We want a small folding camera drone for teenagers and first-time flyers, the sort of thing that gets given as a present. Beginners give up when a drone drifts off or hits the wall in its first minute. So ours has to hold its place over the floor by itself indoors, and notice a wall ahead, behind or to either side. It sends a live picture to a phone, and the flyer aims the camera from the handset, from just above the horizon to nearly straight down, at least 80 degrees in all. Plan on 200,000 a year.

Folded, with nothing taken off it, it may take up 165 x 95 mm of our gift box, which is 70 mm high inside. The handset gets the rest. Flying weight stays under 150 g. I want six minutes of hovering from one 3.7 V lithium cell, at about 15 W. The customer swaps the battery by hand, without tools, and charges it from any USB-C lead. It flies in rooms and on calm, dry days. It will be dropped and squeezed, so nothing may break from a 6.5 N upward knock at any one motor, or from a thumb on the camera pressing 10 N down or 30 N straight back.

On the making side we have milling, turning, presswork, plastics and rubber moulding, die casting, a paint line and our own electronics assembly. Outside we have the usual suppliers for motors, cells, cameras, servos, springs, fasteners, bare boards and cable. Use whatever suits.

The designer's answer:

**Six minutes sets the propeller**

Hovering at 15 W for six minutes takes 1.5 Wh. At the full 150 g, with propeller guards on, it would take 1.74 Wh, which is 94 % of what a 500 mAh cell holds at 3.7 V. So I take a 600 mAh cell: it holds 2.22 Wh, and that flight uses 78 % of it. My mass budget is 115 g, but the pieces as drawn add up to about 135 g, so I size the flight on the heavier figure: 0.33 N of thrust per rotor.

For a given thrust, hovering power falls as the propeller grows. I take four propellers of 104 mm. With 75 mm ones the motors' share would grow from about 12 W to 12 x 104/75 = 17 W, and with 3 W for the rest six minutes would take 2 Wh, 90 % of the cell, even without guards.

Each propeller should need about 2.5 mN m at 9,200 rpm to hover. A bought 1503 brushless outrunner gives 3 mN m continuously and 4.7 at its peak, without gears. At 12,500 rpm, which it reaches on a full cell, the thrust is (12,500/9,200)² = 1.85 times the weight, or 1.66 times the full 150 g, enough to climb and steer.

**Folding it into 165 x 95 mm**

The rotors stand 170 mm apart in front, 164 mm behind and 127 mm fore and aft. That leaves 23 mm between front and rear tips and about 5 mm from tip to body. Open, the aircraft is far too big for the box, so all four arms swing on upright hinges: the front ones back by 123 degrees, the rear ones forward by 110.

Folded, the arms on each side overlap lengthwise. If they lay side by side at one level, each side would grow by a motor cup, 21 mm, and the width would reach about 126 mm. So I stack them. The rear arms' undersides are 4 mm above the floor and the front ones' 25 mm. The rear arms fold first, and their propellers pass under the front arms.

This also settles the motor type. The 21 mm step, less about 4 mm of propeller, leaves 17 mm for arm and motor together. A common 20 mm long brushed can does not fit; the outrunner stands 10.6 mm above its seat.

A rigid propeller laid along a folded front arm would reach 110 mm behind the middle, and the camera reaches 80 mm ahead: 190 mm, which is too long. So each blade turns on its own shoulder screw. Spinning throws the blades out, and for packing both lie along the arm.

**Arms that stay where they are put**

Each arm has a sleeve on a 5.2 mm plastic post, trapped between two shells by a screw through the post. At a front motor a knock of 6.5 N at 76 mm is 0.49 N m, which the 10 mm long sleeve takes as a couple of about 48 N. A rear arm's 0.41 N m falls on a 6.7 mm sleeve and makes up to 62 N, less what the faces of its ring take. The arm is a channel closed by a screwed undercover, so that both share the bending.

A separate locking lever would need a second hand. Instead a sprung acetal plunger drops into a dimple at each end of the swing. The dimple lies 3 degrees past the stop, so the plunger stays on its flank and presses the arm home. The spring gives 4.2 N there, and on a 45 degree flank that makes 4.2 N x 5.85 mm = 25 mN m before friction, against the motor's 4.7 mN m.

Three 0.9 mm leads run inside each arm and round the sleeve. Folding a front arm unwinds about 4.4 mm x 2.1 rad = 9 mm of lead, which a slack loop takes up. The sleeve's ring is left open where the leads sweep.

**A camera that tilts and survives a thumb**

A servo on the camera's own axis would reach 32 mm from the centreline, past the 26.8 mm of the camera's cheeks and out where knocks land. I put a 2 g servo inside the shell, 18 mm behind and above the axis. Its 32-tooth pinion drives a sector of a 28-tooth gear on the camera. Ninety degrees of tilt takes 79 degrees of servo. The camera gets at most 0.03 N m x 28/32 = 26 mN m, about 23 after friction, while even 10 g at 15 mm needs only 1.5.

A thumb overpowers the gears, so ribs under the chin and lugs under the camera stop it 3 degrees past each end. The bracket is screwed under the shell 16.8 mm behind the tilt axis, and its two heels bear 16.2 mm behind the screws. With 10 N down on the axis, the heels together take 10.4 N and each screw 10.2 N. A backward push loads the screws and pegs first; after about 0.25 mm of give, two buttresses meet the shell's front wall.

**A battery for bare hands**

The pack slides into a tunnel from behind and plugs onto blade contacts. A loose cell on a lead would be lighter, but a beginner can crush it or tear its lead. Two runners under the case pass between rails in the belly, and an upside-down pack will not enter. A latch and a fixed tongue stand out of the tail for thumb and finger.

The USB-C charger, fuse and protection sit in the pack, so a spare charges by itself. The motors are held to 2.5 A each; with 0.8 A for the rest, that makes 10.8 A, below the protection's lowest trip of 12.3 A.

**Seeing the floor and four walls**

A second camera looks down through the belly and gives the drift over the floor. A small head on top carries an infrared emitter and a receiver for each side. The emitters hang under their board and the receivers stand on it. The black cap laps the board's edge and keeps the emitters' light from the receivers.

**Mouldings for 200,000 a year**

At this volume the plastic pieces are injection moulded. Shells, arms, camera and battery case are ABS with walls of about 1 mm and 0.6 degrees of draft. The body splits into an upper shell, a lower shell and a belly cover, so posts, bosses and ribs all draw upright. The camera bracket needs side cores for its cheeks, and the camera's back half one for its teeth.

Nose lenses and spine panels are tinted polycarbonate, since lamps shine through them. The blades are PA6 in two hands, and plungers and pinion are acetal. The detent springs are coiled from music wire. The blade screws are headed, thread-rolled and hardened.

Motors, servo, cameras, video module, cell, connectors and small screws are bought. The boards are 0.8 mm FR4, and the main one lies flat over the battery tunnel.

**Assembly and repair**

Each arm is finished first: motor, spring, plunger, undercover. Servo, bracket and camera go on the lower shell. The rear arms are trapped by the belly cover; then the main board, the lamps and the front arms go in from above. The upper shell closes the body, held by six screws from below; blades and battery follow. The obstacle head's lead is 75 mm long, so that it can be plugged in with the shell held off. Blades come off with a 1.5 mm hexagon key.

**Check against the brief**

- Folded size: open until the propeller guards are drawn. Without them it is 148 x 84 mm over camera, motor cups and blades, and 58 mm high, which leaves them 17, 11 and 12 mm.
- Under 150 g: open. The 115 g budgeted have become about 135 g as drawn, which leaves 15 g for four guards; to be weighed.
- Six minutes at 15 W from one cell: the six minutes are met on paper, the 15 W are not met once the guards are on. The motors take about 12.3 W at 135 g, and at the full 150 g they would take 12.3 x (150/135)^1.5 = 14.4 W. With 3 W for the rest that makes 17.4 W, and six minutes need 1.74 Wh, 78 % of the cell. 15 W holds only if the guards' weight is saved elsewhere, and the model below has no such saving yet. The hovering power is an estimate, still to be tested.
- Camera tilt of 80 degrees: met, with 90, from 10 up to 80 down. The handset has still to be drawn, so aiming from it and its room in the box stay open.
- Live picture on a phone: to be tested. A bought Wi-Fi video module serves both cameras.
- Battery by hand, USB-C: met on paper; the latch's thumb force and life are to be tested. The pack has to come out to be charged, and its 0.3 A charger takes about two and a half hours, which is slow for six minutes of flight.
- Holding place and noticing walls: to be tested, in rooms and outdoors on a calm, dry day, with the guards on, because the front ones' rims will lie just under the side beams. The back beam is the weakest, because it leaves close over the spine and has to be sent upward.
- Knocks on arm and camera: to be tested, once the stresses in arm necks, hinge posts and bracket are worked out, also with the thumb ahead of the tilt axis. There 10 N on the camera's face makes 10 N x 14.6 mm = 146 mN m, over five times what the servo can hold, and turns its gears by force until a stop is met. Unless the servo's maker can vouch for them, the pinion needs a slipping clutch.
- 200,000 a year: not shown yet. The pieces are moulded or bought to suit, but mould cavities, cycle times and assembly time have to be worked out for that number.

Trade-offs I accept: 0.2 mm of play in a hinge lets a motor move about 1.5 mm, though thrust holds it to one side in flight. The blades' trailing edge is 0.4 mm, so that the mould fills, and a thinner one would fly better. The battery case has up to 3.3 mm of empty height over the cell, but only 1 mm under the latch's rib, which the cell needs for swelling. 
The propellers have no guards, and that I don't accept, because a beginner's fingers and eyes come close to them. The model below can't be released until each arm has a tried guard that folds up with it, within the box, under 150 g in all and with the six minutes kept.

design.py (build123d, millimetres) builds the pieces and their assembly, and ends with product, the parts list, where each made piece names the folder of its shop programs. Part 1 of 3:

FILE: design.py
"""Folding camera quadcopter: z up, nose toward -y, origin on the floor under the middle of the four rotors."""

import functools
import math
from collections import namedtuple

from build123d import *


# ---- Mouldings and their screws
WALL, THIN = 1.0, 0.9
LEAD_IN = 0.25  # on each boss and on the socket that it enters
DRAFT = math.tan(math.radians(0.6))
PILOT, CLEAR, HEAD_ROOM = 1.1, 1.6, 3.1  # for the 1.4 mm thread-forming screws
BOSS, POST = 3.2, 5.2  # a boss takes a screw's thread, a hollow post its head

# ---- Levels of the body
FLOOR_Z, SEAM_Z, ROOF_Z = 4.0, 12.2, 25.0  # belly's underside, belly's seam, roof of the battery tunnel
RIM_Z, NOSE_RIM_Z, RIM_RAMP = 38.7, 35.5, (-41, -31)  # seam under the upper shell
HULL, HULL_FRONT, HULL_STEP = 16.6, -38.0, 25.5  # half width, front wall, where it widens to the tail
VENT_PITCH, FIN_LEDGE = 3.6, 13.2

# ---- Upper shell; an outline lists its right half as (x, y) or (x, y, corner radius)
TAIL = [(20.0, 38, 20), (18.3, 58.3, 2), (0, 59.1, 60)]
PLAN = [(0, -69.7, 60), (16.4, -67.7, 6), (28.2, -58.0, 5), (29.4, -41, 60), (30.3, -8, 60), (30.2, 2.8, 2), (20.8, 12.8, 1), (20.7, HULL_STEP, 20), *TAIL]
BROW = [(0, -61.4, 50), (15.3, -59.3, 2), (36, -42.0), (36, 12.4), (0, 12.4)]
CREASE_X = 15.2
DECK_ROWS = [(-64, 41.6, 40.9, 37.9), (-50, 43.0, 42.4, 39.3), (-35, 44.0, 43.5, 39.9), (-10, 44.6, 44.1, 40.0), (16, 44.6, 44.1, 40.0)]  # y, then z at crown, crease and x = 28
NOSE_ROWS = [(-72, 35.6, 35.0, 32.6), (-66, 38.9, 38.2, 35.4), (-60, 41.0, 40.3, 37.3), (-52, 41.9, 41.2, 38.3), (-40, 42.2, 41.6, 38.6)]
RIDGE_ROWS = [(-58, 42.0, 40.8, 39.6), (-46, 43.2, 42.0, 41.0), (-24, 44.6, 43.4, 42.0), (0, 45.5, 44.4, 42.6), (15, 45.5, 44.4, 42.6)]  # y, then z at x = 13, 21 and 28.6
VALLEY, VALLEY_Z = [(0, -75), (24.2, -75), (25.0, -2.3), (19.6, 5.2), (0, 3.5)], 41.0
SPINE_ROWS = [(-16, 49.0, 20.7), (6, 49.0, 20.7), (26, 49.0, 20.7), (38, 48.6, 20.0), (49, 47.3, 19.1), (61, 44.3, 18.1)]  # y, top z, half width
SPINE_X, SPINE_Z = 12.9, 49.0
PROW_FOOT = [(0, -19.0), (15.0, -19.0), (23.6, -11.0), (24.0, -1.0), (34, 9), (34, 75), (0, 75)]
PROW_TOP = [(0, -1.6), (8.0, -1.6), (8.7, -0.8), (9.6, 3.4), (30, 22), (30, 75), (0, 75)]
FIN_ROWS = [(10.0, 18.0, 43.4), (16, 19.7, 43.9), (28.0, 14.7, 46.2)]  # y, then x and z of the crest
STRIP = [(17.0, 29.5), (18.9, 26.0), (18.4, 43.0), (16.6, 42.5)]
STRIP_DOT, STRIP_NOTCH = (17.0, 46.6), (18.6, 44.0)
HEAD_WELL, HEAD_Z = (12.7, -37.3, -3.3), 42.2  # half width, front, back; the obstacle head stands at HEAD_Z
BUTTON, BUTTON_Z, BUTTON_TRAVEL = (6.4, 1.6, 17.4), 46.5, 0.3
PANEL_X = 7.9
PANELS = {"front": (25.5, 33.9, 46.4), "middle": (37.4, 44.2, 45.8), "rear": (48.0, 53.0, 44.6)}  # front, back, top z
PANEL_DOTS = (-4.1, -1.6, 0, 1.6, 4.1)
LENS = [(16.5, -67.6), (27.3, -58.7), (28.5, -55.0), (29.0, -47.6), (27.6, -48.6), (25.2, -55.6), (18.2, -61.3), (17.1, -61.3)]
LENS_TOP, LENS_Z = [(17.3, -63.6), (25.9, -57.1), (27.0, -54.6), (28.6, -47.9), (27.7, -48.7), (25.3, -55.7), (18.25, -61.4), (17.2, -61.4)], 39.2
NOSE_VENT = [(18.3, -61.6), (24.2, -56.8), (23.7, -54.2), (18.3, -59.3)]
NOSE_SCREW, TAIL_SCREW, BELLY_SCREW = (24.0, -35.0), (11.0, 53.3), (11.5, -33.2)
NOSE_POST_Z, TAIL_POST_Z, BELLY_POST_Z = 35.0, 37.0, 16.0

# ---- Arms; each is drawn from its pivot along +x, with z = 0 at its underside
Arm = namedtuple("Arm", "pivot z heading length fold cup_top top top_wall foot crest neck_top neck_foot neck_crest neck_wall step skew")
FRONT = Arm((24.3, -17.8), ROOF_Z, -37.0, 76.0, 123, 7.8, 13.0, 1.0, 6.7, 5.7, 11.5, 5.5, 4.9, 1.1, 18.6, 0.46)
REAR = Arm((23.6, 38.2), FLOOR_Z, 23.5, 63.5, -110, 9.3, 9.4, 1.1, 4.9, 4.6, 7.8, 4.6, 4.45, 1.55, 15.4, -0.63)
ARM_SEAM, ROOT_Z, RING_R, SHELF_R = 2.5, 1.15, 6.0, 7.4  # undercover's seam, its underside at the root
JOURNAL, JOURNAL_PLAY, RING_PLAY, SLEEVE = 5.2, 0.2, 0.1, 7.6
SOCKET, HINGE_SOCKET = 0.9, 1.2  # a boss stands so deep in its post
SHELF_PAD, DIMPLE_PAD = 0.5, 0.4  # under the rear hinges, and under the front ones' dimples
WIRE_GATE = (4.3, 205)  # the ring's wall is open from so far along the arm round to this angle
COVER_HEAD, COVER_COLLAR = 1.25, 3.5  # the undercover's screws sink so deep; collars this high key it to the arm's bosses
CUP_R, CUP_DEPTH, CUP_FLOOR = 10.4, 3.7, 1.2
MOTOR_VENT = 3.6
PLUG_WAY = (9.0, 4.0)  # a slot from the middle of the motor's seat, which passes the plug on its leads
DETENT, DETENT_DEPTH, DETENT_TRAVEL = (5.7, 1.3), 0.4, 0.7  # along the arm and toward its stop; how deep the plunger stands in a dimple
DETENT_BIAS, DETENT_RESERVE, PLUNGER_PLAY = 3, 0.3, 0.1  # each dimple lies so many degrees past its stop and is so much deeper, so its flank presses the arm home
PLUNGER_TIP, PLUNGER_D, PLUNGER_COLLAR, SPRING_Z = 0.8, 2.0, (2.8, 2.8), (3.6, 6.8)  # collar: diameter, underside
GATE_ROOM = 0.25  # in the pocket's floor, for the mark of the gate on the plunger's pilot
SPRING_D, SPRING_WIRE, SPRING_COILS, SPRING_FREE = 2.6, 0.35, 4, 4.5  # 4.2 N in a dimple and 5.5 N out of it
EAR = [(17, 26.2), (22.6, 26.2), (25.8, 27.8, 3), (29.3, 33.0, 4), (29.7, 39.0, 8), (28.2, 45.0, 6), (24.8, 49.4, 8), (19.0, 53.0), (17, 53.0)]
EAR_SLOPE = ((16, 22.2), (31, 14.2))

# ---- Motor: a 1503 outrunner for folding blades, bought complete and balanced; z = 0 at the underside of its base
BELL_D, BELL_Z, BELL_RIM, BELL_PLATE, BELL_HUB_Z = 19.0, 10.6, 2.0, 1.1, 8.3
SPOKE, WINDOW_R, BRIDGE_RISE = 2.0, (3.0, 7.8), 0.3
RING_ID, RING_Z, SPIGOT_D, SPIGOT_Z = 18.0, 4.3, 17.96, 7.6  # flux ring
MAGNET_ID, STATOR_D, STACK, SLOTS = 15.4, 15.0, (4.0, 7.0), 9
BASE_D, BASE_PLATE, BASE_PAD, TUBE_D, TUBE_Z, BASE_SPIGOT = 16.4, 1.1, 2.1, 6.0, 7.4, 0.8
MOTOR_HOLES, MOTOR_SCREW = 9.0, 1.6  # the usual 9 x 9 pattern, tapped M1.6
SHAFT_D, SHAFT_HEAD, BEARING_D, BEARING_W, FLANGE = 1.5, 2.0, 4.0, 2.0, (5.0, 0.6)  # bearing F681X
SHAFT_SLIP, END_PLAY = 0.005, 0.05  # the shaft slides into both bearings, and only its clip keeps it
CLIP_GROOVE, CLIP_T, GROOVE_W = 1.2, 0.3, 0.35  # DIN 6799 1.2

# ---- Propeller; a row is x, trailing edge, leading edge, height, pitch angle, thickness
BLADE_PIVOT, HUB_D, HUB_H, BLADE_PLAY = 5.2, 5.5, 3.6, 0.15
BLADE_ROWS = [(1, -2.1, 2.1, 2.1, 8, 1.7), (3, -3.2, 3.1, 2.2, 13, 1.5), (6, -5.4, 4.7, 2.3, 16, 1.2), (10, -7.1, 5.6, 2.35, 15.8, 1.1), (15, -7.9, 6.0, 2.35, 14.8, 1.0), (21, -7.9, 6.0, 2.3, 13.3, 0.95),
              (27, -7.1, 5.7, 2.2, 12, 0.9), (33, -6.2, 5.2, 2.1, 10.7, 0.85), (39, -5.1, 4.6, 2.0, 9.7, 0.8), (44, -4.0, 3.9, 1.85, 9.2, 0.8), (47, -3.3, 3.4, 1.75, 9, 0.8)]
BLADE_TIP_R = 1.0
BLADE_EDGE = 0.4  # the thinnest trailing edge that the mould fills
BLADE_CAMBER = 0.035  # as a share of the chord
AEROFOIL = [(0, 0), (0.04, 0.52), (0.16, 0.9), (0.36, 1), (0.64, 0.75), (1, 0)]  # shares of the chord from the round nose, and of the thickness there
SCREW_HEAD, SCREW_SHOULDER, SCREW_THREAD, SCREW_SOCKET = (3.5, 1.1), (2.6, 2.6), (1.6, 2.3), (1.5, 0.8)  # diameter or key size, length; at 0.08 N m the shoulder presses its seat with 80 MPa
PITCH, SCREW_NECK, NECK_ROOM = 0.35, 1.37, (1.7, 0.45)  # of M1.6; the neck and its counterbore let the shoulder seat
ROTOR_POSE = {FRONT: (117, 3, 3), REAR: (58, -8, -1)}

# ---- Camera; drawn with the lens toward -y and the tilt axis along x
TILT_AXIS, TILT_UP, TILT_RANGE = (-64.0, 22.0), 10, 90
TILT_SPARE, STOP_X, STOP_W, STOP_R, CHIN_STOP = 3, 6.0, 1.4, 10.4, -68.0  # pairs of lugs stop it so many degrees past each end, before the teeth do
CAMERA_X, CAMERA_R, CAMERA_SHOULDER, CAMERA_FACE = 16.2, 9.3, 8.9, 14.6
BEZEL, BEZEL_BAND, LENS_D, PINHOLE = (16.4, 11.2), 1.1, 8.0, (13.3, 3.3)
VISOR, VISOR_RISE, VISOR_PIP = [(12.7, 0), (12.6, CAMERA_SHOULDER), (8.6, CAMERA_FACE - 0.7)], 0.25, 1.0  # the raised facet on its top, as (x, depth)
CAMERA_SCREW, MODULE = 8.6, (8.5, 8.5, 3.0)
BARREL_WALL, DIMPLE = 1.25, 0.25
BARREL_R, BARREL_X, NECK_R, NECK_X, CAP_X, PIN_D = 8.8, (19.2, 24.3), 6.7, 16.4, 26.8, 4.4  # the pins' draft leaves 0.1 of play in the camera
BACKLASH = 0.05  # off each gear's teeth
GEAR_MODULE, SECTOR_TEETH, PINION_TEETH, GEAR_X, SERVO_RISE = 0.6, 28, 32, (13.8, 16.0), 28
SERVO, SERVO_TOP, SERVO_SHAFT = (15.5, 16.2, 8.2), 10.4, 3.0  # a 2 g servo
SERVO_LUG, LUG_X = 2.6, (6.8, 7.8)  # its two mounting lugs drop into slots
TRAY_FRONT, BRACKET_SCREW, BRACKET_PEG = -53.7, (20.3, -47.2), (20.3, -41.0)
BRACKET_T, BRACKET_WEBS, WEB_DEPTH, BRACKET_HEEL = 1.2, (17.55, 23.1), 4.5, -31.0  # each cheek stands on a channel of two webs, whose heel bears beside the hull
GEAR_CENTRES = GEAR_MODULE * (SECTOR_TEETH + PINION_TEETH) / 2
SERVO_AXIS = (TILT_AXIS[0] + GEAR_CENTRES * math.cos(math.radians(SERVO_RISE)), TILT_AXIS[1] + GEAR_CENTRES * math.sin(math.radians(SERVO_RISE)))

# ---- Obstacle head
HEAD_SEAM, HEAD_TOP = 50.3, 58.3
HEAD_FOOT = [(0, -33.8), (8.2, -33.8, 2), (11.4, -29.5, 2), (11.4, -8.0, 2), (9.0, -4.8, 2), (0, -4.8)]
HEAD_WAIST = [(0, -29.0), (7.6, -28.4, 2), (10.9, -24.6, 2), (10.9, -9.0, 2), (8.8, -5.8, 2), (0, -5.8)]
CAP_FOOT = [(0, -27.6), (7.2, -27.0, 2), (10.5, -23.6, 2), (10.5, -9.0, 2), (8.6, -6.2, 2), (0, -6.2)]
CAP_BROW = [(0, -23.6), (6.6, -23.4, 2), (9.7, -21.2, 2), (9.7, -9.6, 2), (8.2, -7.2, 2), (0, -7.2)]
CAP_TOP = [(0, -21.9), (6.2, -21.9, 1), (8.3, -20.6, 1), (8.3, -10.2, 1), (7.3, -8.3, 1), (0, -8.3)]
HEAD_CENTRE, HEAD_WINDOW, HEAD_SILL, CAP_WALL = -16.0, 5.0, 52.1, 1.2
BEAM_SLOT, BOARD_LAP = 2.6, 0.5  # each emitter's slot under the seam; the cap laps the board's edge and keeps their light from the receivers
SCREEN, SCREEN_LAND = (2.5, -4.2, 50.15), 0.5  # half width, back and crest of the screen that keeps the back emitter's beam off the spine
EAVE = (4.0, -4.7, 51.0)  # half width, back and underside of the eave that shades the back receiver from that screen
HEAD_OPENING = [(-3.0, -30.5, 1), (8.0, -30.5, 1), (8.0, -13.4, 1), (3.2, -13.4, 1), (3.2, -7.5, 1), (-8.0, -7.5, 1), (-8.0, -21.2, 1), (-3.0, -21.2, 1)]  # in the well's floor, between the screws
HEAD_SCREWS, CAP_SCREWS = [(-6.2, -24.6), (6.5, -10.0)], [(5.5, -21.4), (-5.5, -10.6)]

# ---- Battery
BATTERY_X, BATTERY_Y, BATTERY_Z, BATTERY_SEAM, CASE_WALL = 15.1, (-4.0, 58.6), (11.2, 24.75), 18.0, THIN
CELL, CELL_Y = (25.0, 38.0, 8.5), 36.5  # 852538 lithium polymer
LATCH, LATCH_T, LATCH_GAP = (5.5, 42.5, 68.0), 2.0, 1.5  # half width, root, tip; thickness; gap to its stop
BARB_Y, BARB_H, BARB_PLAY = 55.5, 1.05, 0.4
RAIL_X, RUNNER_H, RUNNER_PLAY = 6.8, 1.2, 0.2  # two runners under the pack slide between the belly's rails, and won't enter upside down
GRIP_T, GRIP_RIDGE = 1.4, 1.0  # thumb and finger pinch the latch toward a fixed tongue, and pull by their ridges
CHARGE_LAMP, LAMP_HOLE = (4.9, 6.85), 1.8
CONTACT, CONTACT_PITCH, USB_X, NOTCH_H = (-6.2, -7.5), 4.0, 6.8, 1.8
CONTACT_BODY = (3.6, -1.6, 3.3)  # half width, front and back, from its pins
CONTACT_PINS = [(CONTACT[0] + way * CONTACT_PITCH / 2, CONTACT[1]) for way in (1, -1)]

# ---- Boards
BOARD_T = 0.8
MAIN_BOARD, MAIN_Z, MAIN_SCREWS = (14.8, -33.0, 50.5), 30.0, [(-12.2, -8.0), (12.2, -8.0), (-12.2, 24.0), (12.2, 24.0)]
SWITCH_Y = (BUTTON[1] + BUTTON[2]) / 2
PLUG_PITCH, PLUG_W, PLUG_H = 1.25, 3.2, 5.5  # Molex PicoBlade, mated
POWER_PLUG = (6.8, 4.2, 5.8)  # Molex Micro-Lock Plus with three poles, mated: length, width, height
PHASE_LEAD = 0.9  # 26 AWG, the heaviest that the plug takes
MOTOR_PLUGS = [(12.3, FRONT.pivot[1]), (-12.3, FRONT.pivot[1]), (12.3, REAR.pivot[1]), (-12.3, REAR.pivot[1])]
LAMP_PLUGS, SERVO_PLUG, VIDEO_PLUG, SENSOR_PLUG = [(11.4, -30.2), (-11.4, -30.2)], (3.9, -30.2), (-4.1, -30.2), (3.9, -7.2)
ANTENNA_PAD, REAR_LEADS, VIDEO_LEADS = (13.2, 19.0), 35.4, (-7.9, -35.0)  # where the rear motors' and the video module's leads pass the roof
REAR_RISER, GUARD_END = 17.6, 42.0  # the rear leads rise so far out, behind a wall that ends here and keeps their slack out of the battery's way
HEAD_BOARD, HEAD_PLUG = [(0, -25.2), (6.2, -25.2, 1), (9.2, -22.2, 1), (9.2, -9.4, 1), (7.4, -7.5, 1), (0, -7.5)], (0, -15.6)
SIGHTS = {"left": ((-1, 0), 8.0, 6.8), "back": ((0, 1), 7.3, 5.0), "right": ((1, 0), 8.0, 6.8), "front": ((0, -1), 8.0, 4.6)}  # the way it looks; emitter and receiver from the head's centre
LAMP_BOARD, LAMP_AT, LAMP_PADS = (8.0, 10.0), (21.6, -51.2, 27.6), [(-1.9, 5.4), (1.9, 5.4)]
PACK_BOARD, PACK_Z, PACK_PEGS, CELL_PADS = (13.6, -2.8, 16.4), 15.6, [(11.4, 10.4), (-11.4, 10.4)], [(5, 14.4), (-5, 14.4)]
VIDEO_BOARD, VIDEO_Z, VIDEO_SCREWS, FLOW_Y = (13.0, -29.6, -11.6), 11.5, [(-10.5, -14.2), (10.5, -27.0)], -20.5


# ---- Drawing aids
def both(half):
    """A whole outline from its right half."""
    return [*half, *((-p[0], *p[1:]) for p in reversed(half) if p[0])]


def oblong(half_width, front, back, r=0.0, x=0.0):
    return [(x - half_width, front, r), (x + half_width, front, r), (x + half_width, back, r), (x - half_width, back, r)]


def sided(points, side):
    """The outline on the right (1) or mirrored to the left (-1)."""
    return [(side * p[0], *p[1:]) for p in points][::side]


def inset(points, by):
    """An anticlockwise outline with each side moved inward."""
    moved = []
    for a, b, c in zip([points[-1], *points], points, [*points[1:], points[0]]):
        m, n = (Vector(p[1] - q[1], q[0] - p[0]).normalized() for p, q in ((a, b), (b, c)))
        shift = (m + n) * (by / (1 + m.dot(n)))
        radius = b[2] if len(b) > 2 else 0
        moved.append((b[0] + shift.X, b[1] + shift.Y, radius and max(radius - math.copysign(1, m.cross(n).Z) * by, 0.3)))
    return moved


def sketch(points, z=0.0, plane=Plane.XY):
    """The face inside an outline, with its corners rounded, at z above the plane."""
    corners = []
    for a, b, c in zip([points[-1], *points], points, [*points[1:], points[0]]):
        at, back, on = Vector(*b[:2]), Vector(*a[:2]) - Vector(*b[:2]), Vector(*c[:2]) - Vector(*b[:2])
        half = math.radians(back.get_angle(on)) / 2
        if len(b) < 3 or not b[2] or half > 1.569:
            corners.append([at])
            continue
        run = min(b[2] / math.tan(half), 0.47 * back.length, 0.47 * on.length)
        sag = run * math.tan(half) * (1 / math.sin(half) - 1)
        corners.append([at + back.normalized() * run, at + (back.normalized() + on.normalized()).normalized() * sag, at + on.normalized() * run])
    edges = []
    for this, following in zip(corners, [*corners[1:], corners[0]]):
        if len(this) == 3:
            edges.append(Edge.make_three_point_arc(*this))
        edges.append(Edge.make_line(this[-1], following[0]))
    return plane.offset(z).location * Face(Wire(edges))


def prism(points, z0, z1, in0=0.0, in1=0.0, mode=Mode.ADD, plane=Plane.XY):
    """The outline raised from z0 to z1, drawn in by in0 at the start and by in1 at the end."""
    if in0 == in1:
        return extrude(sketch(inset(points, in0), z0, plane), z1 - z0, dir=plane.z_dir, mode=mode)
    return loft([sketch(inset(points, in0), z0, plane), sketch(inset(points, in1), z1, plane)], ruled=True, mode=mode)


def peg(at, d, root, tip, draft=DRAFT, mode=Mode.ADD, plane=Plane.XY):
    """A boss or cored hole along z, d across at its tip and wider by the draft toward its root."""
    ends = sorted([(root, d / 2 + draft * abs(tip - root)), (tip, d / 2)])
    base = Plane(plane.from_local_coords((*at, ends[0][0])), plane.x_dir, plane.z_dir)
    height = abs(tip - root)
    return add(Solid.make_cone(ends[0][1], ends[1][1], height, base) if draft else Solid.make_cylinder(d / 2, height, base), mode=mode)


def spigot(at, root, tip, draft=DRAFT):
    """A boss that hangs down into a post's socket, with a lead-in at its tip."""
    peg(at, BOSS, root, tip + LEAD_IN, draft)
    peg(at, BOSS - 2 * LEAD_IN, tip + LEAD_IN, tip, 1)


def bore(at, d, z0, z1, plane=Plane.XY):
    return peg(at, d, z0, z1, 0, Mode.SUBTRACT, plane)


def rib(a, b, root, tip, thickness=WALL):
    """A drafted rib from a to b."""
    across = (Vector(*b) - Vector(*a)).normalized().cross(Vector(0, 0, -1)) * (thickness / 2)
    corners = [tuple(p)[:2] for p in (Vector(*a) - across, Vector(*b) - across, Vector(*b) + across, Vector(*a) + across)]
    return prism(corners, root, tip, -DRAFT * abs(tip - root), 0)


def pair(at):
    return [(at[0], at[1]), (-at[0], at[1])]


def across_y(y):
    """The plane of a cross-section: its x is the product's x, its y is up."""
    return Plane((0, y, 0), (1, 0, 0), (0, -1, 0))


def crowned(half, y, wall):
    """A cross-section from its right half, which ends at the crown; the top is an arc."""
    points = [across_y(y).from_local_coords(p[:2]) for p in inset(both(half), wall)]
    top = len(half) - 1
    sides = [*points[top + 1:], *points[:top]]
    return Face(Wire([Edge.make_three_point_arc(*points[top - 1:top + 2]), *(Edge.make_line(a, b) for a, b in zip(sides, sides[1:]))]))


def turned(profile, about="z", mode=Mode.ADD):
    """A profile of (radius, height) revolved about z, or about x."""
    plane, axis = (Plane.XZ, Axis.Z) if about == "z" else (Plane((0, 0, 0), (0, 1, 0), (0, 0, -1)), Axis.X)
    return revolve(sketch(profile, 0, plane), axis, mode=mode)


def gear_outline(teeth):
    """Involute teeth of 20 degrees, with one on +x."""
    pitch = GEAR_MODULE * teeth / 2
    base, root, tip = pitch * math.cos(math.radians(20)), pitch - 1.25 * GEAR_MODULE, pitch + GEAR_MODULE
    involute = lambda r: math.tan(a := math.acos(min(base / r, 1))) - a
    half = lambda r: (math.pi * GEAR_MODULE / 2 - BACKLASH) / (2 * pitch) + involute(pitch) - involute(r)
    polar = lambda r, a: Vector(r * math.cos(a), r * math.sin(a))
    radii, edges = (root, pitch - 0.25 * GEAR_MODULE, tip), []
    for k in range(teeth):
        mid = 2 * math.pi * k / teeth
        rise, fall = [polar(r, mid - half(r)) for r in radii], [polar(r, mid + half(r)) for r in reversed(radii)]
        edges += [Edge.make_three_point_arc(*rise), Edge.make_line(rise[-1], fall[0]), Edge.make_three_point_arc(*fall)]
        edges.append(Edge.make_line(fall[-1], polar(root, mid + 2 * math.pi / teeth - half(root))))
    return Face(Wire(edges))


# ---- Upper shell and what sits in it
def deck_section(row, wall):
    y, crown, crease, edge = row
    return crowned([(34, 26), (34, edge - 6 * (crease - edge) / (28 - CREASE_X)), (CREASE_X, crease), (0, crown)], y, wall)


@functools.cache
def under_rim(lift=0.0):
    """All that lies under the seam between the upper and the lower shell."""
    with BuildPart() as under:
        prism([(-110, -20), (110, -20), (110, RIM_Z + lift), (RIM_RAMP[1], RIM_Z + lift), (RIM_RAMP[0], NOSE_RIM_Z + lift), (-110, NOSE_RIM_Z + lift)], -80, 80, plane=Plane.YZ)
    return under.part


def spine_section(row, wall):
    y, top, width = row
    high = top - RIM_Z
    return crowned([(width + 2.2, 28), (width + 2.2, RIM_Z - 3.6), (width - 1.3, top - 0.6 * high), (CREASE_X, top - 0.32 * high), (SPINE_X, top), (0, top + 0.3)], y, wall)


@functools.cache
def canopy(wall=0.0):
    """The body's top as one solid, or the room that lies a wall inside it."""
    with BuildPart() as ridges:
        loft([crowned([(33, 27), (33, outer - 5.5), (28.6, outer), (21, middle), (13, inner), (0, inner + 0.2)], y, wall) for y, inner, middle, outer in RIDGE_ROWS])
        prism(both(VALLEY), VALLEY_Z - 4, VALLEY_Z + 7, 3 - 1.25 * wall, -5.25 - 1.25 * wall, Mode.SUBTRACT)
    with BuildPart() as hood:
        loft([deck_section(row, wall) for row in DECK_ROWS])
        add(ridges.part)
        prism(both(BROW), 30, 48, 1.1 * wall - 4.2, 1.1 * wall + 3.0, Mode.INTERSECT)
    with BuildPart() as spine:
        loft([spine_section(row, wall) for row in SPINE_ROWS])
        loft([sketch(inset(both(outline), 1.4 * wall), z) for outline, z in ((PROW_FOOT, 37), (PROW_TOP, SPINE_Z + 1))], ruled=True, mode=Mode.INTERSECT)
    with BuildPart() as top:
        loft([deck_section(row, 1.08 * wall) for row in NOSE_ROWS])
        add([hood.part, spine.part])
        prism(both(PLAN), NOSE_RIM_Z - 2, NOSE_RIM_Z + 16, wall - 0.07, wall + 0.56, Mode.INTERSECT)
    return top.part


@functools.cache
def wells(grow=0.0):
    """The wells of obstacle head, button and spine panels; grown by a wall they give the walls round them."""
    with BuildPart() as sunk:
        prism(oblong(*HEAD_WELL, 4.8), HEAD_Z - grow, 52, 0.3 - grow, -0.7 - grow)
        prism(oblong(*BUTTON, 0.8), BUTTON_Z - 0.2 - grow, 50.3, -0.15 - 0.6 * grow, -2.9 - 1.3 * grow)
        for front, back, top in PANELS.values():
            prism(oblong(PANEL_X, front, back, 1.0), top - WALL - grow, top + 4, 0.2 - 0.75 * grow, -1.3 - grow)
    return sunk.part


@functools.cache
def upper_openings():
    """What goes right through the upper shell."""
    with BuildPart() as cuts:
        prism(oblong(*BUTTON, 0.8), BUTTON_Z - 1.3, BUTTON_Z + 1, -0.14, -0.14)
        prism(HEAD_OPENING, HEAD_Z - 1.1, HEAD_Z + 1)  # for the head's lead
        for at in HEAD_SCREWS:
            peg(at, CLEAR, HEAD_Z - 1.1, HEAD_Z + 1, 0)
        for front, back, top in PANELS.values():
            prism(oblong(PANEL_X - 2, front + 1.4, back - 1.4, 0.6), top - 2.1, top)  # lamp windows
        for side in (1, -1):
            prism(sided([(16.3, -69.5), (30.5, -58.5), (30.5, -46.5), *LENS[4:]], side), NOSE_RIM_Z - 0.2, 44, -0.05, -0.2)
            prism(sided(NOSE_VENT, side), NOSE_RIM_Z + 1, 44, 0.05, -0.05)
    return cuts.part


def hinge_boss(at, face, root):
    """Stands in a hinge post and takes its screw; the ribs tie it to the rim and keep the arm's ring down"""
    out = math.copysign(1, at[0])
    spigot(at, root, face - HINGE_SOCKET)
    rib((at[0] - 3.5 * out, at[1]), (at[0] + 5.3 * out, at[1]), root, face, 1.2)
    rib((at[0], at[1] - 5.3), (at[0], at[1] + 5.3), root, face, 1.2)


def hinge_top(arm):
    return arm.z + arm.neck_top + RING_PLAY


def upper_pilots():
    """Where each shell screw's pilot hole starts and ends."""
    return [(at, z, z + depth) for place, z, depth in ((FRONT.pivot, hinge_top(FRONT) - HINGE_SOCKET, 4.9), (NOSE_SCREW, NOSE_POST_Z - SOCKET, 5.5), (TAIL_SCREW, TAIL_POST_Z - SOCKET, 8.4)) for at in pair(place)]


def hinge_stringer(side):
    """Carries a front hinge's rib on over the tray's wall to the nose boss, and lets it run out behind"""
    (x, y), face, over = FRONT.pivot, hinge_top(FRONT), RIM_Z + 0.1
    with BuildPart() as stringer:
        rib((side * x, NOSE_SCREW[1]), (side * x, y + 14), 45, face, 1.2)
        prism([(NOSE_SCREW[1], 45), (NOSE_SCREW[1], over), (y - 6.7, over), (y - 5.3, face), (y + 5.3, face), (y + 14, VALLEY_Z), (y + 14, 45)], -40, 40, mode=Mode.INTERSECT, plane=Plane.YZ)
        rib((side * (x - 3.5), y - 6.7), (side * (x + 5.1), y - 6.7), 45, over, 1.1)
    return stringer.part


def bay_wall(side):
    """Stands on the hull's rim and shuts the board's bay off from the hollow shoulder, from the hinge's stringer to the fin"""
    x, front, back = HULL - 0.2, FRONT.pivot[1] + 7.5, FIN_LEDGE + 0.5
    outline = [(x - THIN / 2, front - THIN / 2), (FRONT.pivot[0], front - THIN / 2), (FRONT.pivot[0], front + THIN / 2), (x + THIN / 2, front + THIN / 2),
               (x + THIN / 2, back - THIN / 2), (20.3, back - THIN / 2), (20.3, back + THIN / 2), (x - THIN / 2, back + THIN / 2)]
    prism(sided(outline, side), RIM_Z, 47, 0, -DRAFT * (47 - RIM_Z))


def make_upper_shell():
    with BuildPart() as bosses:
        for side, at in zip((1, -1), pair(FRONT.pivot)):
            hinge_boss(at, hinge_top(FRONT), 45)
            add(hinge_stringer(side))
            bay_wall(side)
        for at, face, _ in upper_pilots()[2:]:
            spigot(at, 48, face)
        for x in (SERVO_TOP - SERVO[0] + 2.5, SERVO_TOP - 5):  # these hold the servo down
            rib((x, SERVO_AXIS[0] - 1), (x, SERVO_AXIS[0] + 6), 45, SERVO_AXIS[1] + SERVO[2] / 2)
    with BuildPart() as pilots:
        for at, face, end in upper_pilots():
            peg(at, PILOT, face, end, 0)
    with BuildPart() as room:
        add(canopy(WALL))
        add(under_rim())
        add([wells(WALL), bosses.part], mode=Mode.SUBTRACT)
    with BuildPart() as trim:
        for side in (1, -1):  # the fins behind the shoulders
            loft([sketch(sided([(13.5, z - 3.4), (min(x + 2.2, 20.4), z - 3.4), (x, z), (13.5, z - 0.3)], side), 0, across_y(y)) for y, x, z in FIN_ROWS], ruled=True)
        prism(oblong(BUTTON[0] + 4.4, BUTTON[1] + 2.4, BUTTON[2] + 3.6, 2.5), SPINE_Z - 0.3, SPINE_Z + 0.6, 0, 1.0)  # the button's raised frame
    with BuildPart() as shell:
        add([canopy(), trim.part])
        add(room.part, mode=Mode.SUBTRACT)
        add([wells(), upper_openings(), side_grooves(), pilots.part], mode=Mode.SUBTRACT)
    return shell.part


@functools.cache
def side_grooves():
    with BuildPart() as grooves:
        for side in (1, -1):
            prism(sided([(*p, 0.4) for p in STRIP], side), 39.5, 47)
            prism(oblong(0.8, STRIP_DOT[1] - 1.6, STRIP_DOT[1] + 1.6, 0.7, side * STRIP_DOT[0]), 39.5, 47)
            prism(oblong(2.0, STRIP_NOTCH[1] - 0.5, STRIP_NOTCH[1] + 0.5, 0.4, side * STRIP_NOTCH[0]), 39.5, 47)
        loft([spine_section(row, 0.3) for row in SPINE_ROWS], mode=Mode.SUBTRACT)
    return grooves.part


def make_lens(side):
    with BuildPart() as lens:
        foot = sided([(*p, 0.4) for p in LENS], side)
        loft([sketch(foot, NOSE_RIM_Z), sketch(inset(foot, 0.03), NOSE_RIM_Z + 1.5), sketch(sided([(*p, 0.3) for p in LENS_TOP], side), LENS_Z)], ruled=True)
    return lens.part


def make_right_lens():
    return make_lens(1)


def make_left_lens():
    return make_lens(-1)


def make_panel(which):
    front, back, top = PANELS[which]
    with BuildPart() as panel:
        prism(oblong(PANEL_X, front, back, 1.0), top - WALL, top, 0.25, 0)
        for x in PANEL_DOTS:
            peg((x, (front + back) / 2 + 0.3), 0.6 if x == 0 else 0.8, top, top + 0.3, 0.9)
    return panel.part


def make_front_panel():
    return make_panel("front")


def make_middle_panel():
    return make_panel("middle")


def make_rear_panel():
    return make_panel("rear")


SWITCH_TOP, SWITCH_STEM = MAIN_Z + BOARD_T + 7.0, 2.5  # a 4.5 mm tact switch with a long plunger
BUTTON_SOCKET = 3.0  # the button stands so deep over that plunger while the shell comes down on it
BUTTON_FLOAT = 0.3  # the flange stands so far under the shell, so that no stack of tolerances holds the switch down
BUTTON_FLANGE = BUTTON_Z - 0.2 - WALL - BUTTON_FLOAT


def make_button():
    under, ceiling, foot, reach = BUTTON_FLANGE, BUTTON_Z - WALL - 0.2, SWITCH_TOP - BUTTON_SOCKET, SWITCH_STEM / 2 + 1.2
    with BuildPart() as button:
        loft([sketch(inset(oblong(*BUTTON, 0.8), by), z) for by, z in ((0, under), (0.05, BUTTON_Z - LEAD_IN), (0.4, BUTTON_Z))], ruled=True)
        prism(oblong(*BUTTON, 0.8), under - WALL, under, -0.9, -0.9)  # the flange that keeps it in
        prism(oblong(*BUTTON, 0.8), under - WALL, ceiling, 1.0, 1.05, Mode.SUBTRACT)
        rib((-reach, SWITCH_Y), (reach, SWITCH_Y), ceiling, foot, 1.1)  # the stem
        rib((0, SWITCH_Y - reach), (0, SWITCH_Y + reach), ceiling, foot, 1.1)
        peg((0, SWITCH_Y), SWITCH_STEM + 0.3, foot, SWITCH_TOP, mode=Mode.SUBTRACT)
        peg((0, SWITCH_Y), SWITCH_STEM + 0.3, foot, foot + 0.3, 1, Mode.SUBTRACT)
        with BuildSketch(Plane.XY.offset(BUTTON_Z)):
            with Locations((0, SWITCH_Y + 0.7)):
                Circle(3.3)
                Circle(2.4, mode=Mode.SUBTRACT)
                with Locations((0, 3)):
                    Rectangle(2.6, 3, mode=Mode.SUBTRACT)
                with Locations((0, 1.3)):
                    SlotOverall(4.4, 0.9, rotation=90)
        extrude(amount=-0.2, mode=Mode.SUBTRACT)
    return button.part


# ---- Obstacle head
def screen_bay(wall=0.0):
    """A bay in the base's back wall that carries the screen, or the room that lies a wall inside it"""
    half, back, _ = SCREEN
    prism(oblong(half + WALL - wall, HEAD_WAIST[-1][1] - 2, back - wall, 0.6), HEAD_Z, HEAD_SEAM - wall, 0, DRAFT * (HEAD_SEAM - wall - HEAD_Z))


def head_base_room(wall):
    with BuildPart() as room:
        screen_bay(wall)
        loft([sketch(inset(both(HEAD_FOOT), 1.05 * wall - 0.65), HEAD_Z), sketch(inset(both(HEAD_FOOT), 1.05 * wall - 0.6), HEAD_Z + 1.5 - 0.5 * wall), sketch(inset(both(HEAD_FOOT), 1.05 * wall), HEAD_Z + 2.4 - 0.5 * wall),
              sketch(inset(both(HEAD_WAIST), 0.95 * wall), HEAD_SEAM - wall)], ruled=True)
    return room.part


def on_sight(way, reach):
    """A point so far from the head's centre, the way that a sensor looks."""
    return way[0] * reach, HEAD_CENTRE + way[1] * reach


def beam_slots():
    """The emitters hang under the board and shine out through these; the back one's floor rises to the screen's crest"""
    (half, back, crest), floor = SCREEN, HEAD_SEAM - WALL
    with BuildPart() as slots:
        for name, (way, emitter, _) in SIGHTS.items():
            rib(on_sight(way, emitter - 1.1), on_sight(way, emitter + 8), HEAD_SEAM, floor, 2 * half if name == "back" else BEAM_SLOT)
        prism([(back - WALL - DRAFT * (floor - HEAD_Z), floor), (0, floor), (0, crest), (back - SCREEN_LAND, crest)], -half - 1, half + 1, mode=Mode.SUBTRACT, plane=Plane.YZ)
    return slots.part


def make_head_base():
    plinth = [(x, y - 2.2 * (y < -30), r) for x, y, r in inset(both(HEAD_FOOT), -0.7)]
    with BuildPart() as base:
        loft([sketch(plinth, HEAD_Z), sketch(inset(plinth, 0.05), HEAD_Z + 1.5), sketch(inset(both(HEAD_FOOT), 0), HEAD_Z + 2.4), sketch(inset(both(HEAD_WAIST), 0), HEAD_SEAM)], ruled=True)
        loft([sketch(oblong(4.5, -34.3, -30, 0.8), HEAD_Z + 2.0), sketch(oblong(4.4, -34.0, -30, 0.8), HEAD_Z + 3.2), sketch(oblong(3.7, -29.6, -27.6, 0.6), HEAD_SEAM)], ruled=True)  # the panel under the front window
        prism(oblong(2.3, -33.2, -32.0), HEAD_Z + 3.8, HEAD_Z + 4.9, 0, 0.05)  # its ledge
        screen_bay()
        add(head_base_room(WALL), mode=Mode.SUBTRACT)
        for at in HEAD_SCREWS:
            peg(at, BOSS, HEAD_SEAM - 0.8, HEAD_Z)
            bore(at, PILOT, HEAD_Z, HEAD_Z + 5)
        for at in CAP_SCREWS:
            bore(at, CLEAR, HEAD_SEAM - WALL, HEAD_SEAM)
        prism(oblong(5.7, HEAD_PLUG[1] - 2.1, HEAD_PLUG[1] + 2.1, 0.5), HEAD_SEAM - WALL, HEAD_SEAM, mode=Mode.SUBTRACT)  # for the plug
        add(beam_slots(), mode=Mode.SUBTRACT)
    return base.part


def head_cap_room(wall):
    """The receivers' room under the cap's ceiling, over a rebate for the board"""
    ledge, less = HEAD_SEAM + BOARD_T + 0.05, CAP_WALL - wall
    with BuildPart() as room:
        prism(both(HEAD_BOARD), HEAD_SEAM, ledge + less / 2, -0.1 - less / 2, -0.1 - less / 2)
        loft([sketch(inset(both(HEAD_BOARD), BOARD_LAP - less), ledge), sketch(inset(both(CAP_BROW), wall - 0.1), HEAD_TOP - 2.1 - 0.65 * wall)], ruled=True)
        prism([(-6.5, -20.4, 1), (3.2, -20.4, 0.5), (3.2, -19.4, 0.5), (6.5, -19.4, 1), (6.5, -10.2, 1), (-3.4, -10.2, 0.5), (-3.4, -12.7, 0.5), (-6.5, -12.7, 1)], HEAD_SEAM + 4, HEAD_TOP - 0.7 - wall)  # cored between the bosses
    return room.part


def head_windows():
    """One window to each side, with a receiver behind it."""
    with BuildPart() as windows:
        prism(oblong(HEAD_WINDOW / 2, -29, -22.4, 0.3), HEAD_SILL, HEAD_TOP, 0, -0.15)
        prism(oblong(HEAD_WINDOW / 2, -8.45, -5, 0.3), HEAD_SILL, HEAD_TOP, 0, -0.15)
        for x in (-10.2, 10.2):
            prism(oblong(1.75, HEAD_CENTRE - HEAD_WINDOW / 2, HEAD_CENTRE + HEAD_WINDOW / 2, 0.3, x), HEAD_SILL, HEAD_TOP, 0, -0.15)
    return windows.part


def eave_room():
    """The back emitter's beam rises through this, under the cap's eave"""
    (half, back, under), rim = EAVE, CAP_FOOT[-1][1]
    with BuildPart() as room:
        prism([(rim, HEAD_SEAM), (back, HEAD_SEAM), (back, under)], -half, half, plane=Plane.YZ)
    return room.part


def make_head_cap():  # of carbon-black ABS, which stops infrared
    with BuildPart() as cap:
        loft([sketch(both(outline), z) for outline, z in ((CAP_FOOT, HEAD_SEAM), (CAP_BROW, HEAD_TOP - 2.1), (CAP_TOP, HEAD_TOP - 0.7))], ruled=True)
        loft([sketch(both([(0, -21.6), (7.3, -21.6), (7.0, -15.1), (8.0, -9.0), (0, -9.0)]), HEAD_TOP - 1.1),
              sketch(both([(0, -15.6), (5.6, -15.6), (5.5, -15.1), (7.2, -9.6), (0, -9.6)]), HEAD_TOP)], ruled=True)  # the crest
        prism(oblong(8, -15.5, -15.1), HEAD_TOP - 0.25, HEAD_TOP + 0.5, 0.05, -0.05, Mode.SUBTRACT)  # the seam across it
        prism(oblong(3.7, -29.6, -25.4, 0.6), HEAD_SEAM, HEAD_SEAM + 1.1, 0, 0.4)  # the hood over the base's panel
        prism(oblong(EAVE[0], HEAD_BOARD[-1][1], EAVE[1], 0.6), HEAD_SEAM, HEAD_SILL, 0, 0.1)  # the eave under the back window
        add(eave_room(), mode=Mode.SUBTRACT)
        add(head_cap_room(CAP_WALL), mode=Mode.SUBTRACT)
        add(head_windows(), mode=Mode.SUBTRACT)
        for at in CAP_SCREWS:
            peg(at, BOSS, HEAD_TOP - 2.5, HEAD_SEAM + BOARD_T)
            bore(at, PILOT, HEAD_SEAM, HEAD_SEAM + 4.7)
    return cap.part


# ---- Lower shell and belly cover
def along(arm, x, y):
    """Where a point of the open right arm lies in the body."""
    return tuple(Vector(*arm.pivot) + Vector(x, y).rotate(Axis.Z, arm.heading))[:2]


def hinge_posts(arm):
    """The journals that a pair of arms turn on"""
    for at in pair(arm.pivot):
        peg(at, JOURNAL, arm.z + 0.5, hinge_top(arm) - 0.3)
        peg(at, JOURNAL - 0.5, hinge_top(arm) - 0.3, hinge_top(arm), 0.25 / 0.3)


def post_hole(at, mouth, top, socket=SOCKET):
    """Room for a screw's head in a post, and the socket that locates the boss above it"""
    peg(at, HEAD_ROOM, mouth, top - socket - WALL)
    peg(at, CLEAR, top - socket - WALL, top - socket, 0)
    peg(at, BOSS + 0.15, top - socket, top, 0)
    peg(at, BOSS + 0.15, top, top - LEAD_IN, 1)


def detent_at(arm):
    """Where the plunger stands in a right arm"""
    return DETENT[0], -math.copysign(DETENT[1], arm.fold)


def dimples(arm):
    """Where the detents' dimples lie, for open and for folded"""
    bias = math.copysign(DETENT_BIAS, arm.fold)
    return [at for swing in (-bias, arm.fold + bias) for at in pair(along(arm._replace(heading=arm.heading + swing), *detent_at(arm)))]


def hinge_holes(arm):
    """Room for the hinge screws, and the dimples"""
    for at in pair(arm.pivot):
        post_hole(at, arm.z - SHELF_PAD * (arm is REAR), hinge_top(arm), HINGE_SOCKET)
    for at in dimples(arm):
        peg(at, PLUNGER_TIP + 0.04, arm.z + WALL, arm.z + WALL - DETENT_DEPTH - DETENT_RESERVE, 1.0)


def hull_outline():
    return oblong(HULL, HULL_FRONT, HULL_STEP + 3, 1.5)


def tail_outline(lean):
    """The wide end of the hull; lean is how far its sides stand outside the upper shell's rim."""
    points = inset(both([(0, HULL_STEP), (20.7, HULL_STEP), *TAIL]), 0.11 - lean)
    return [(x, HULL_STEP + lean if y < HULL_STEP + 1 else y, r) for x, y, r in points if x > 1 or x < -1 or y > 30]


def tray_outline(z, inside=False):
    """The wide front of the lower shell at a height; its back edge is the front arms' stop."""
    low, rise = 0.14 * max(NOSE_RIM_Z - z, 0) + DRAFT * (RIM_Z - z), 0.17 if inside else DRAFT * (z - ROOF_Z - ARM_SEAM)
    stop = [along(FRONT, x, -FRONT.neck_foot - 0.03 - rise) for x in (10.9 - 1.26 * low, 3.6)]
    front = TRAY_FRONT + DRAFT * (RIM_Z - z)
    return both([(28.5 - low, front), (29.4 - low, -41), *stop, (HULL - 1, stop[1][1])])


@functools.cache
def ear(side, wall=0.0, below=0.0):
    with BuildPart() as body:
        prism(sided(EAR, side) if not wall else sided([(14, EAR[0][1]), *EAR[1:-1], (14, EAR[-1][1])], side), SEAM_Z - below, SEAM_Z + 12, wall, wall + 0.4)
        (x0, z0), (x1, z1) = EAR_SLOPE
        prism(sided([(x0 - 5, 5), (x1, 5), (x1, z1 - 1.13 * wall), (x0, z0 - 1.13 * wall), (x0 - 5, z0 - 1.13 * wall)], side), -60, -20, mode=Mode.INTERSECT, plane=Plane.XZ)
    return body.part


@functools.cache
def tunnel():
    """The room under the roof, with the battery's mouth at the tail"""
    with BuildPart() as room:
        prism(hull_outline(), SEAM_Z, ROOF_Z, WALL, WALL + DRAFT * (ROOF_Z - SEAM_Z))
        prism(tail_outline(0.28), SEAM_Z, ROOF_Z, WALL, WALL + DRAFT * (ROOF_Z - SEAM_Z))
        prism(oblong(BATTERY_X + 0.4, 50, 60.5), SEAM_Z, ROOF_Z, 0, DRAFT * (ROOF_Z - SEAM_Z))
        add([ear(1, WALL), ear(-1, WALL)])
    return room.part


@functools.cache
def bay():
    """The room above the roof"""
    with BuildPart() as room:
        floor, top = ROOF_Z + WALL, RIM_Z + 1
        prism(oblong(HULL, -30, HULL_STEP + 3), floor, top, 0.93, 0.93 - DRAFT * (top - floor))
        prism(tail_outline(0), floor, top, WALL + 0.1, WALL + 0.1 - DRAFT * (top - floor))
        loft([sketch(inset(tray_outline(z, True), WALL + 0.15 - 0.95 * DRAFT * (z - floor)), z) for z in (floor, NOSE_RIM_Z, top)], ruled=True)
        prism(oblong(HULL + 1.2, FRONT.pivot[1] - 6.2, FRONT.pivot[1] + 7.0), floor, top, 0, -DRAFT * (top - floor))  # the front arms' wires come in here
    return room.part


def pinion_slot():
    return oblong((GEAR_X[1] - GEAR_X[0]) / 2 + 0.9, SERVO_AXIS[0] - 10.4, SERVO_AXIS[0] + 9.8, 0, sum(GEAR_X) / 2 + 0.2)

def lug_slot():
    return oblong((LUG_X[1] - LUG_X[0]) / 2 + 0.1, SERVO_AXIS[0] - SERVO[2] / 2 - SERVO_LUG - 0.3, SERVO_AXIS[0] - SERVO[2] / 2 + SERVO[1] + SERVO_LUG, 0, sum(LUG_X) / 2)


def shelf(arm, side):
    (x, y), wrap = arm.pivot, 1.6 * (arm is REAR)  # the rear one wraps round its stop
    return sided([(HULL - 2, y - SHELF_R + 0.8), (x + 2, y - SHELF_R - 0.8, 4), (x + SHELF_R, y - 4, 4), (x + SHELF_R, y + 4 + wrap, 4), (x + 2, y + SHELF_R + 0.8 + wrap, 4), (HULL - 2, y + SHELF_R - 0.8)], side)


def chin_stop_z():
    """How high the camera's top comes under the chin's stop, when it is tilted up past its range."""
    tilt = math.radians(TILT_UP + TILT_SPARE)
    return TILT_AXIS[1] + (CAMERA_R + VISOR_RISE - 0.08 + (TILT_AXIS[0] - CHIN_STOP) * math.sin(tilt)) / math.cos(tilt)


def lower_fittings():
    """Posts, bosses and ribs of the lower shell"""
    top, (lamp_x, lamp_y, lamp_z) = ROOF_Z + WALL, LAMP_AT
    servo_left, servo_back, servo_under = SERVO_TOP - SERVO[0], SERVO_AXIS[0] - SERVO[2] / 2 + SERVO[1], SERVO_AXIS[1] - SERVO[2] / 2
    with BuildPart() as posts:
        hinge_posts(FRONT)
        for place, z, d in ((NOSE_SCREW, NOSE_POST_Z, POST), (TAIL_SCREW, TAIL_POST_Z, POST), (BRACKET_SCREW, top + 4.5, BOSS)):
            for at in pair(place):
                peg(at, d, top, z)
        for at in MAIN_SCREWS:
            peg(at, BOSS, top, MAIN_Z)
        for at in pair(BELLY_SCREW):
            spigot(at, ROOF_Z, BELLY_POST_Z - SOCKET, 2 * DRAFT)
        for at in dimples(FRONT):
            peg(at, 1.8, ROOF_Z, ROOF_Z - DIMPLE_PAD, 1)
        for side in (1, -1):  # these stop the battery, and spare its contacts
            rib((side * 12, BATTERY_Y[0] - 0.64), (side * (HULL - 0.6), BATTERY_Y[0] - 0.64), ROOF_Z, BATTERY_SEAM - 2, 1.2)
        for x in (HULL - WALL / 2, WALL / 2 - HULL):  # the tunnel's sides run on between the battery and the rear leads
            rib((x, HULL_STEP + WALL), (x, GUARD_END), ROOF_Z, SEAM_Z)
    with BuildPart() as ear_bosses:
        for at in pair(REAR.pivot):
            hinge_boss(at, hinge_top(REAR), SEAM_Z + 8)
        add([ear(1, WALL / 2, 2), ear(-1, WALL / 2, 2)], mode=Mode.INTERSECT)
    with BuildPart() as ribs:
        for side in (1, -1):  # each lamp board stands in a slot
            for x in (lamp_x - 3.6, lamp_x + 3.6):
                rib((side * x, lamp_y + BOARD_T + 0.1), (side * x, lamp_y + BOARD_T + 1.6), top, lamp_z + 4)
            rib((side * lamp_x, TRAY_FRONT + 0.8), (side * lamp_x, lamp_y + BOARD_T + 0.6), top, lamp_z)
            rib((side * lamp_x, TRAY_FRONT + 0.8), (side * lamp_x, lamp_y - 0.1), top, lamp_z + 4)
            for y in (MAIN_BOARD[1] + 0.1, MAIN_BOARD[2] - 0.1):  # the main board's ends rest on these
                rib((side * 4.2, y), (side * 6.2, y), top, MAIN_Z, 1.2)
            rib((side * (BRACKET_SCREW[0] + 1.2), BRACKET_SCREW[1]), (side * 27.2, BRACKET_SCREW[1]), top, top + 4)  # ties the bracket's boss to the wall
            rib((side * STOP_X, CHIN_STOP + STOP_W / 2), (side * (STOP_X - 2), CHIN_STOP + STOP_W / 2), NOSE_RIM_Z - WALL, chin_stop_z(), STOP_W)  # the camera's upper stop
        rib((servo_left + 0.5, servo_back + 0.65), (SERVO_TOP, servo_back + 0.65), top, top + 3)  # the servo stands between this and the front wall
        for a, b in zip(pair(along(FRONT, 7.2, -FRONT.neck_foot - 0.7)), pair(along(FRONT, 9.4, -11.9))):  # these back the front arms' stops
            rib(a, b, top, top + 5.5, 1.5)
        for x in (servo_left + 2.5, SERVO_TOP - 5):
            rib((x, SERVO_AXIS[0] - 3), (x, servo_back - 1), top, servo_under)
    return [posts.part, ear_bosses.part, ribs.part]


@functools.cache
def lower_holes():
    """Screw holes of the lower shell"""
    top = ROOF_Z + WALL
    with BuildPart() as holes:
        hinge_holes(FRONT)
        for place, z in ((NOSE_SCREW, NOSE_POST_Z), (TAIL_SCREW, TAIL_POST_Z)):
            for at in pair(place):
                post_hole(at, ROOF_Z, z)
                peg(at, HEAD_ROOM, ROOF_Z, ROOF_Z + 0.8, 0.8)  # a funnel for the screw
        for places, face, depth in ((pair(REAR.pivot), hinge_top(REAR) - HINGE_SOCKET, 5.6), (pair(BRACKET_SCREW), ROOF_Z, 4.6), (pair(BELLY_SCREW), BELLY_POST_Z - SOCKET, 5.2),
                                    (MAIN_SCREWS, top, MAIN_Z - top)):
            for at in places:
                peg(at, PILOT, face, face + depth, 0)
        for at in pair(BRACKET_PEG):
            peg(at, CLEAR + 0.15, ROOF_Z, top, 0)
    return holes.part


@functools.cache
def lower_windows():
    """Windows in the roof, the tray and the chin"""
    windows = [oblong(9.6, -30.5, -11.5, 1.5), oblong(6.2, -3, 8, 1.5, 7.4), oblong(1.6, -3, 8, 1.5, -12), oblong(2.8, -51, -39.5, 1.5, 1.4), *(oblong(13.6, front, back, 1.5) for front, back in ((10, 21.8), (26.2, 36), (38, 48)))]
    # The plugs come up through the large windows before the main board goes in, and their leads slip sideways into these notches, the rear ones round the ends of the tunnel's sides.
    inner, front, slit = REAR_RISER - 0.75, REAR_LEADS - 3.5, (GUARD_END + 0.3, GUARD_END + 1.7)
    notch = [(13, slit[0]), (inner, slit[0]), (inner, front, 0.6), (inner + 1.7, front, 0.6), (inner + 1.4, slit[1], 0.6), (13, slit[1])]
    windows += [sided(notch, 1), sided(notch, -1), oblong(1.3, VIDEO_LEADS[1] - 1.4, -28, 1, VIDEO_LEADS[0])]
    half, front, back = CONTACT_BODY  # the battery's contact comes down with the main board, and this window steadies it
    tee = both([(half + 0.15, front - 0.15), (half + 0.15, back + 0.15), (CONTACT_PITCH / 2 + 0.5, back + 0.15), (CONTACT_PITCH / 2 + 0.5, 15.5, 1.5)])
    windows.append([(CONTACT[0] + x, CONTACT[1] + y, *r) for x, y, *r in tee])
    windows.append(oblong(3.5, BARB_Y - 4, BARB_Y + BARB_PLAY))  # the battery's barb catches here
    with BuildPart() as cuts:
        extrude([sketch(window, ROOF_Z - 0.1) for window in windows], WALL + 0.2, dir=(0, 0, 1))
        extrude([sketch(oblong(0.9, -65.5, -56, 0.8, VENT_PITCH * n), NOSE_RIM_Z) for n in range(-3, 4)], WALL, dir=(0, 0, -1))  # cooling air comes in through the chin
        prism(pinion_slot(), ROOF_Z - 0.1, RIM_Z, 0, -DRAFT * (RIM_Z - ROOF_Z))
        prism(lug_slot(), ROOF_Z + WALL, RIM_Z, 0, -DRAFT * (RIM_Z - ROOF_Z))
    return cuts.part


@functools.cache
def lower_body():
    with BuildPart() as body:
        prism(hull_outline(), SEAM_Z, RIM_Z, 0, -DRAFT * (RIM_Z - SEAM_Z))
        loft([sketch(tail_outline(0.28), SEAM_Z), sketch(tail_outline(0), RIM_Z)], ruled=True)
        loft([sketch(tray_outline(z), z) for z in (ROOF_Z, NOSE_RIM_Z, RIM_Z)], ruled=True)
        prism(both([*PLAN[:3], (28.5, TRAY_FRONT + 0.5), (0, TRAY_FRONT + 0.5)]), NOSE_RIM_Z - WALL, NOSE_RIM_Z, 0.35, 0)  # the chin
        prism(oblong(20.6, FIN_LEDGE, HULL_STEP + 0.5), RIM_Z - WALL, RIM_Z)  # closes the fins from below
        extrude([sketch(shelf(FRONT, side), ROOF_Z) for side in (1, -1)], WALL, dir=(0, 0, 1))
        add([ear(1), ear(-1)])
        add(under_rim(), mode=Mode.INTERSECT)
    return body.part


def make_lower_shell():
    with BuildPart() as shell:
        add(lower_body())
        add([tunnel(), bay()], mode=Mode.SUBTRACT)
        add(lower_fittings())
        add([lower_holes(), lower_windows()], mode=Mode.SUBTRACT)
    return shell.part


def belly_outline(z):
    low, rise = 0.2 * (SEAM_Z - z), DRAFT * (z - FLOOR_Z - ARM_SEAM)
    stop = [along(REAR, x, REAR.neck_foot + 0.03 + rise) for x in (4.4, 7.6 - low / 6)]
    stop.append(along(REAR, 7.5 - low / 6, REAR.neck_foot + 2.2 - low / 6))
    back = REAR.pivot[1] + RING_R + 0.3 + rise
    return both([(HULL - low, HULL_FRONT + low, 1.5), (HULL - low, back), (stop[0][0] - 1.2, back), *stop, (24.8 - low / 2, 49.4 - low / 2), (19.1 - low / 2, 53.0 - low / 2), (18.45 - low / 2, 58.5 - low / 4, 1.5), (0, 59.25 - low / 4)])


def belly_mouth():
    """The foot of the battery's mouth, with the keyway for its runners, which flares to the back."""
    half = RAIL_X - WALL / 2 + 0.05
    with BuildPart() as mouth:
        prism(oblong(BATTERY_X + 0.3, 50, 61), BATTERY_Z[0], SEAM_Z + 1)
        prism(both([(half, 50), (half, 57.7), (half + 1.2, 61)]), BATTERY_Z[0] - RUNNER_H - 0.3, BATTERY_Z[0])
    return mouth.part


@functools.cache
def belly_room():
    with BuildPart() as room:
        floor = FLOOR_Z + WALL
        for front, back, half, lean in ((HULL_FRONT, 50, HULL, 0.2), (45.6, 58.4, 18.5, 0.1)):
            prism(oblong(half, front - (half > HULL), back, 1.5), floor, SEAM_Z + 1, WALL + lean * (SEAM_Z - floor), WALL - lean * (half == HULL))
        for side in (1, -1):
            prism(sided([(15, 45.7), (25.0, 45.7), (23.3, 48.3), (18.2, 51.3), (15, 51.3)], side), floor, SEAM_Z + 1, 0.1, -0.05)
        prism(oblong(HULL + 0.8, REAR.pivot[1] - 6.7, REAR.pivot[1] + 6.2), floor, SEAM_Z + 1, 0, -DRAFT * 8)  # round the rear arms' rings
        add(belly_mouth())
    return room.part


@functools.cache
def belly_holes():
    floor = FLOOR_Z + WALL
    with BuildPart() as holes:
        hinge_holes(REAR)
        for at in pair(BELLY_SCREW):
            post_hole(at, 0, BELLY_POST_Z)
        for at in pair(TAIL_SCREW):  # the tail screws are driven through the rear feet
            peg(at, HEAD_ROOM + 0.2, 0, floor + 0.01)
        for at in VIDEO_SCREWS:
            peg(at, PILOT, floor + 1.5, VIDEO_Z, 0)
        prism(oblong(MODULE[0] / 2 + 0.1, FLOW_Y - MODULE[1] / 2 - 0.1, FLOW_Y + MODULE[1] / 2 + 0.1), floor + 1.2, floor + 2.8)
        peg((0, FLOW_Y), LENS_D + 0.1, FLOOR_Z, floor + 1.2, 0)
        extrude([sketch(oblong(1.1, front, front + 16, 1.0, x), FLOOR_Z) for front, each_side in ((-8, 3), (11, 3), (30, 1)) for x in (VENT_PITCH * n for n in range(-each_side, each_side + 1)) if front < 0 or abs(x) != 2 * VENT_PITCH], WALL, dir=(0, 0, 1))  # cooling slots
        prism(oblong(4, HULL_FRONT - 0.5, HULL_FRONT + 2), SEAM_Z - 1.4, SEAM_Z + 1)  # the camera's ribbon comes in here
    return holes.part


def make_belly_cover():
    floor = FLOOR_Z + WALL
    with BuildPart() as fittings:
        hinge_posts(REAR)
        for at in (*pair(BELLY_SCREW), *pair(TAIL_SCREW)):  # the feet
            peg(at, POST, FLOOR_Z, 0, 0.1)
        for at in pair(BELLY_SCREW):
            peg(at, POST, floor, BELLY_POST_Z)
        for x in (RAIL_X, -RAIL_X):  # the battery's rails
            rib((x, 20), (x, 57.6), floor, BATTERY_Z[0])
        for at in VIDEO_SCREWS:
            peg(at, BOSS, floor, VIDEO_Z)
        prism(oblong(MODULE[0] / 2 + 1.05, FLOW_Y - MODULE[1] / 2 - 1.05, FLOW_Y + MODULE[1] / 2 + 1.05, 0.8), floor, floor + 2.8)  # the flow camera's pocket
    with BuildPart() as cover:
        loft([sketch(belly_outline(z), z) for z in (FLOOR_Z, SEAM_Z)], ruled=True)
        extrude([sketch(shelf(REAR, side), FLOOR_Z - SHELF_PAD) for side in (1, -1)], WALL + SHELF_PAD, dir=(0, 0, 1))
        extrude([sketch(oblong(1.4, REAR.pivot[1] - 9, REAR.pivot[1] + 9, 1, x), FLOOR_Z) for x in (HULL - 3.1, 3.1 - HULL)], SHELF_PAD, dir=(0, 0, -1))
        add(belly_room(), mode=Mode.SUBTRACT)
        add(fittings.part)
        add(belly_holes(), mode=Mode.SUBTRACT)
    return cover.part


# ---- Arms
def shank(arm, foot, start, end, skew):
    """A limb's outline from its slanted root to its end."""
    return [(start - skew * foot, -foot), (end, -foot), (end, foot), (start + skew * foot, foot)]
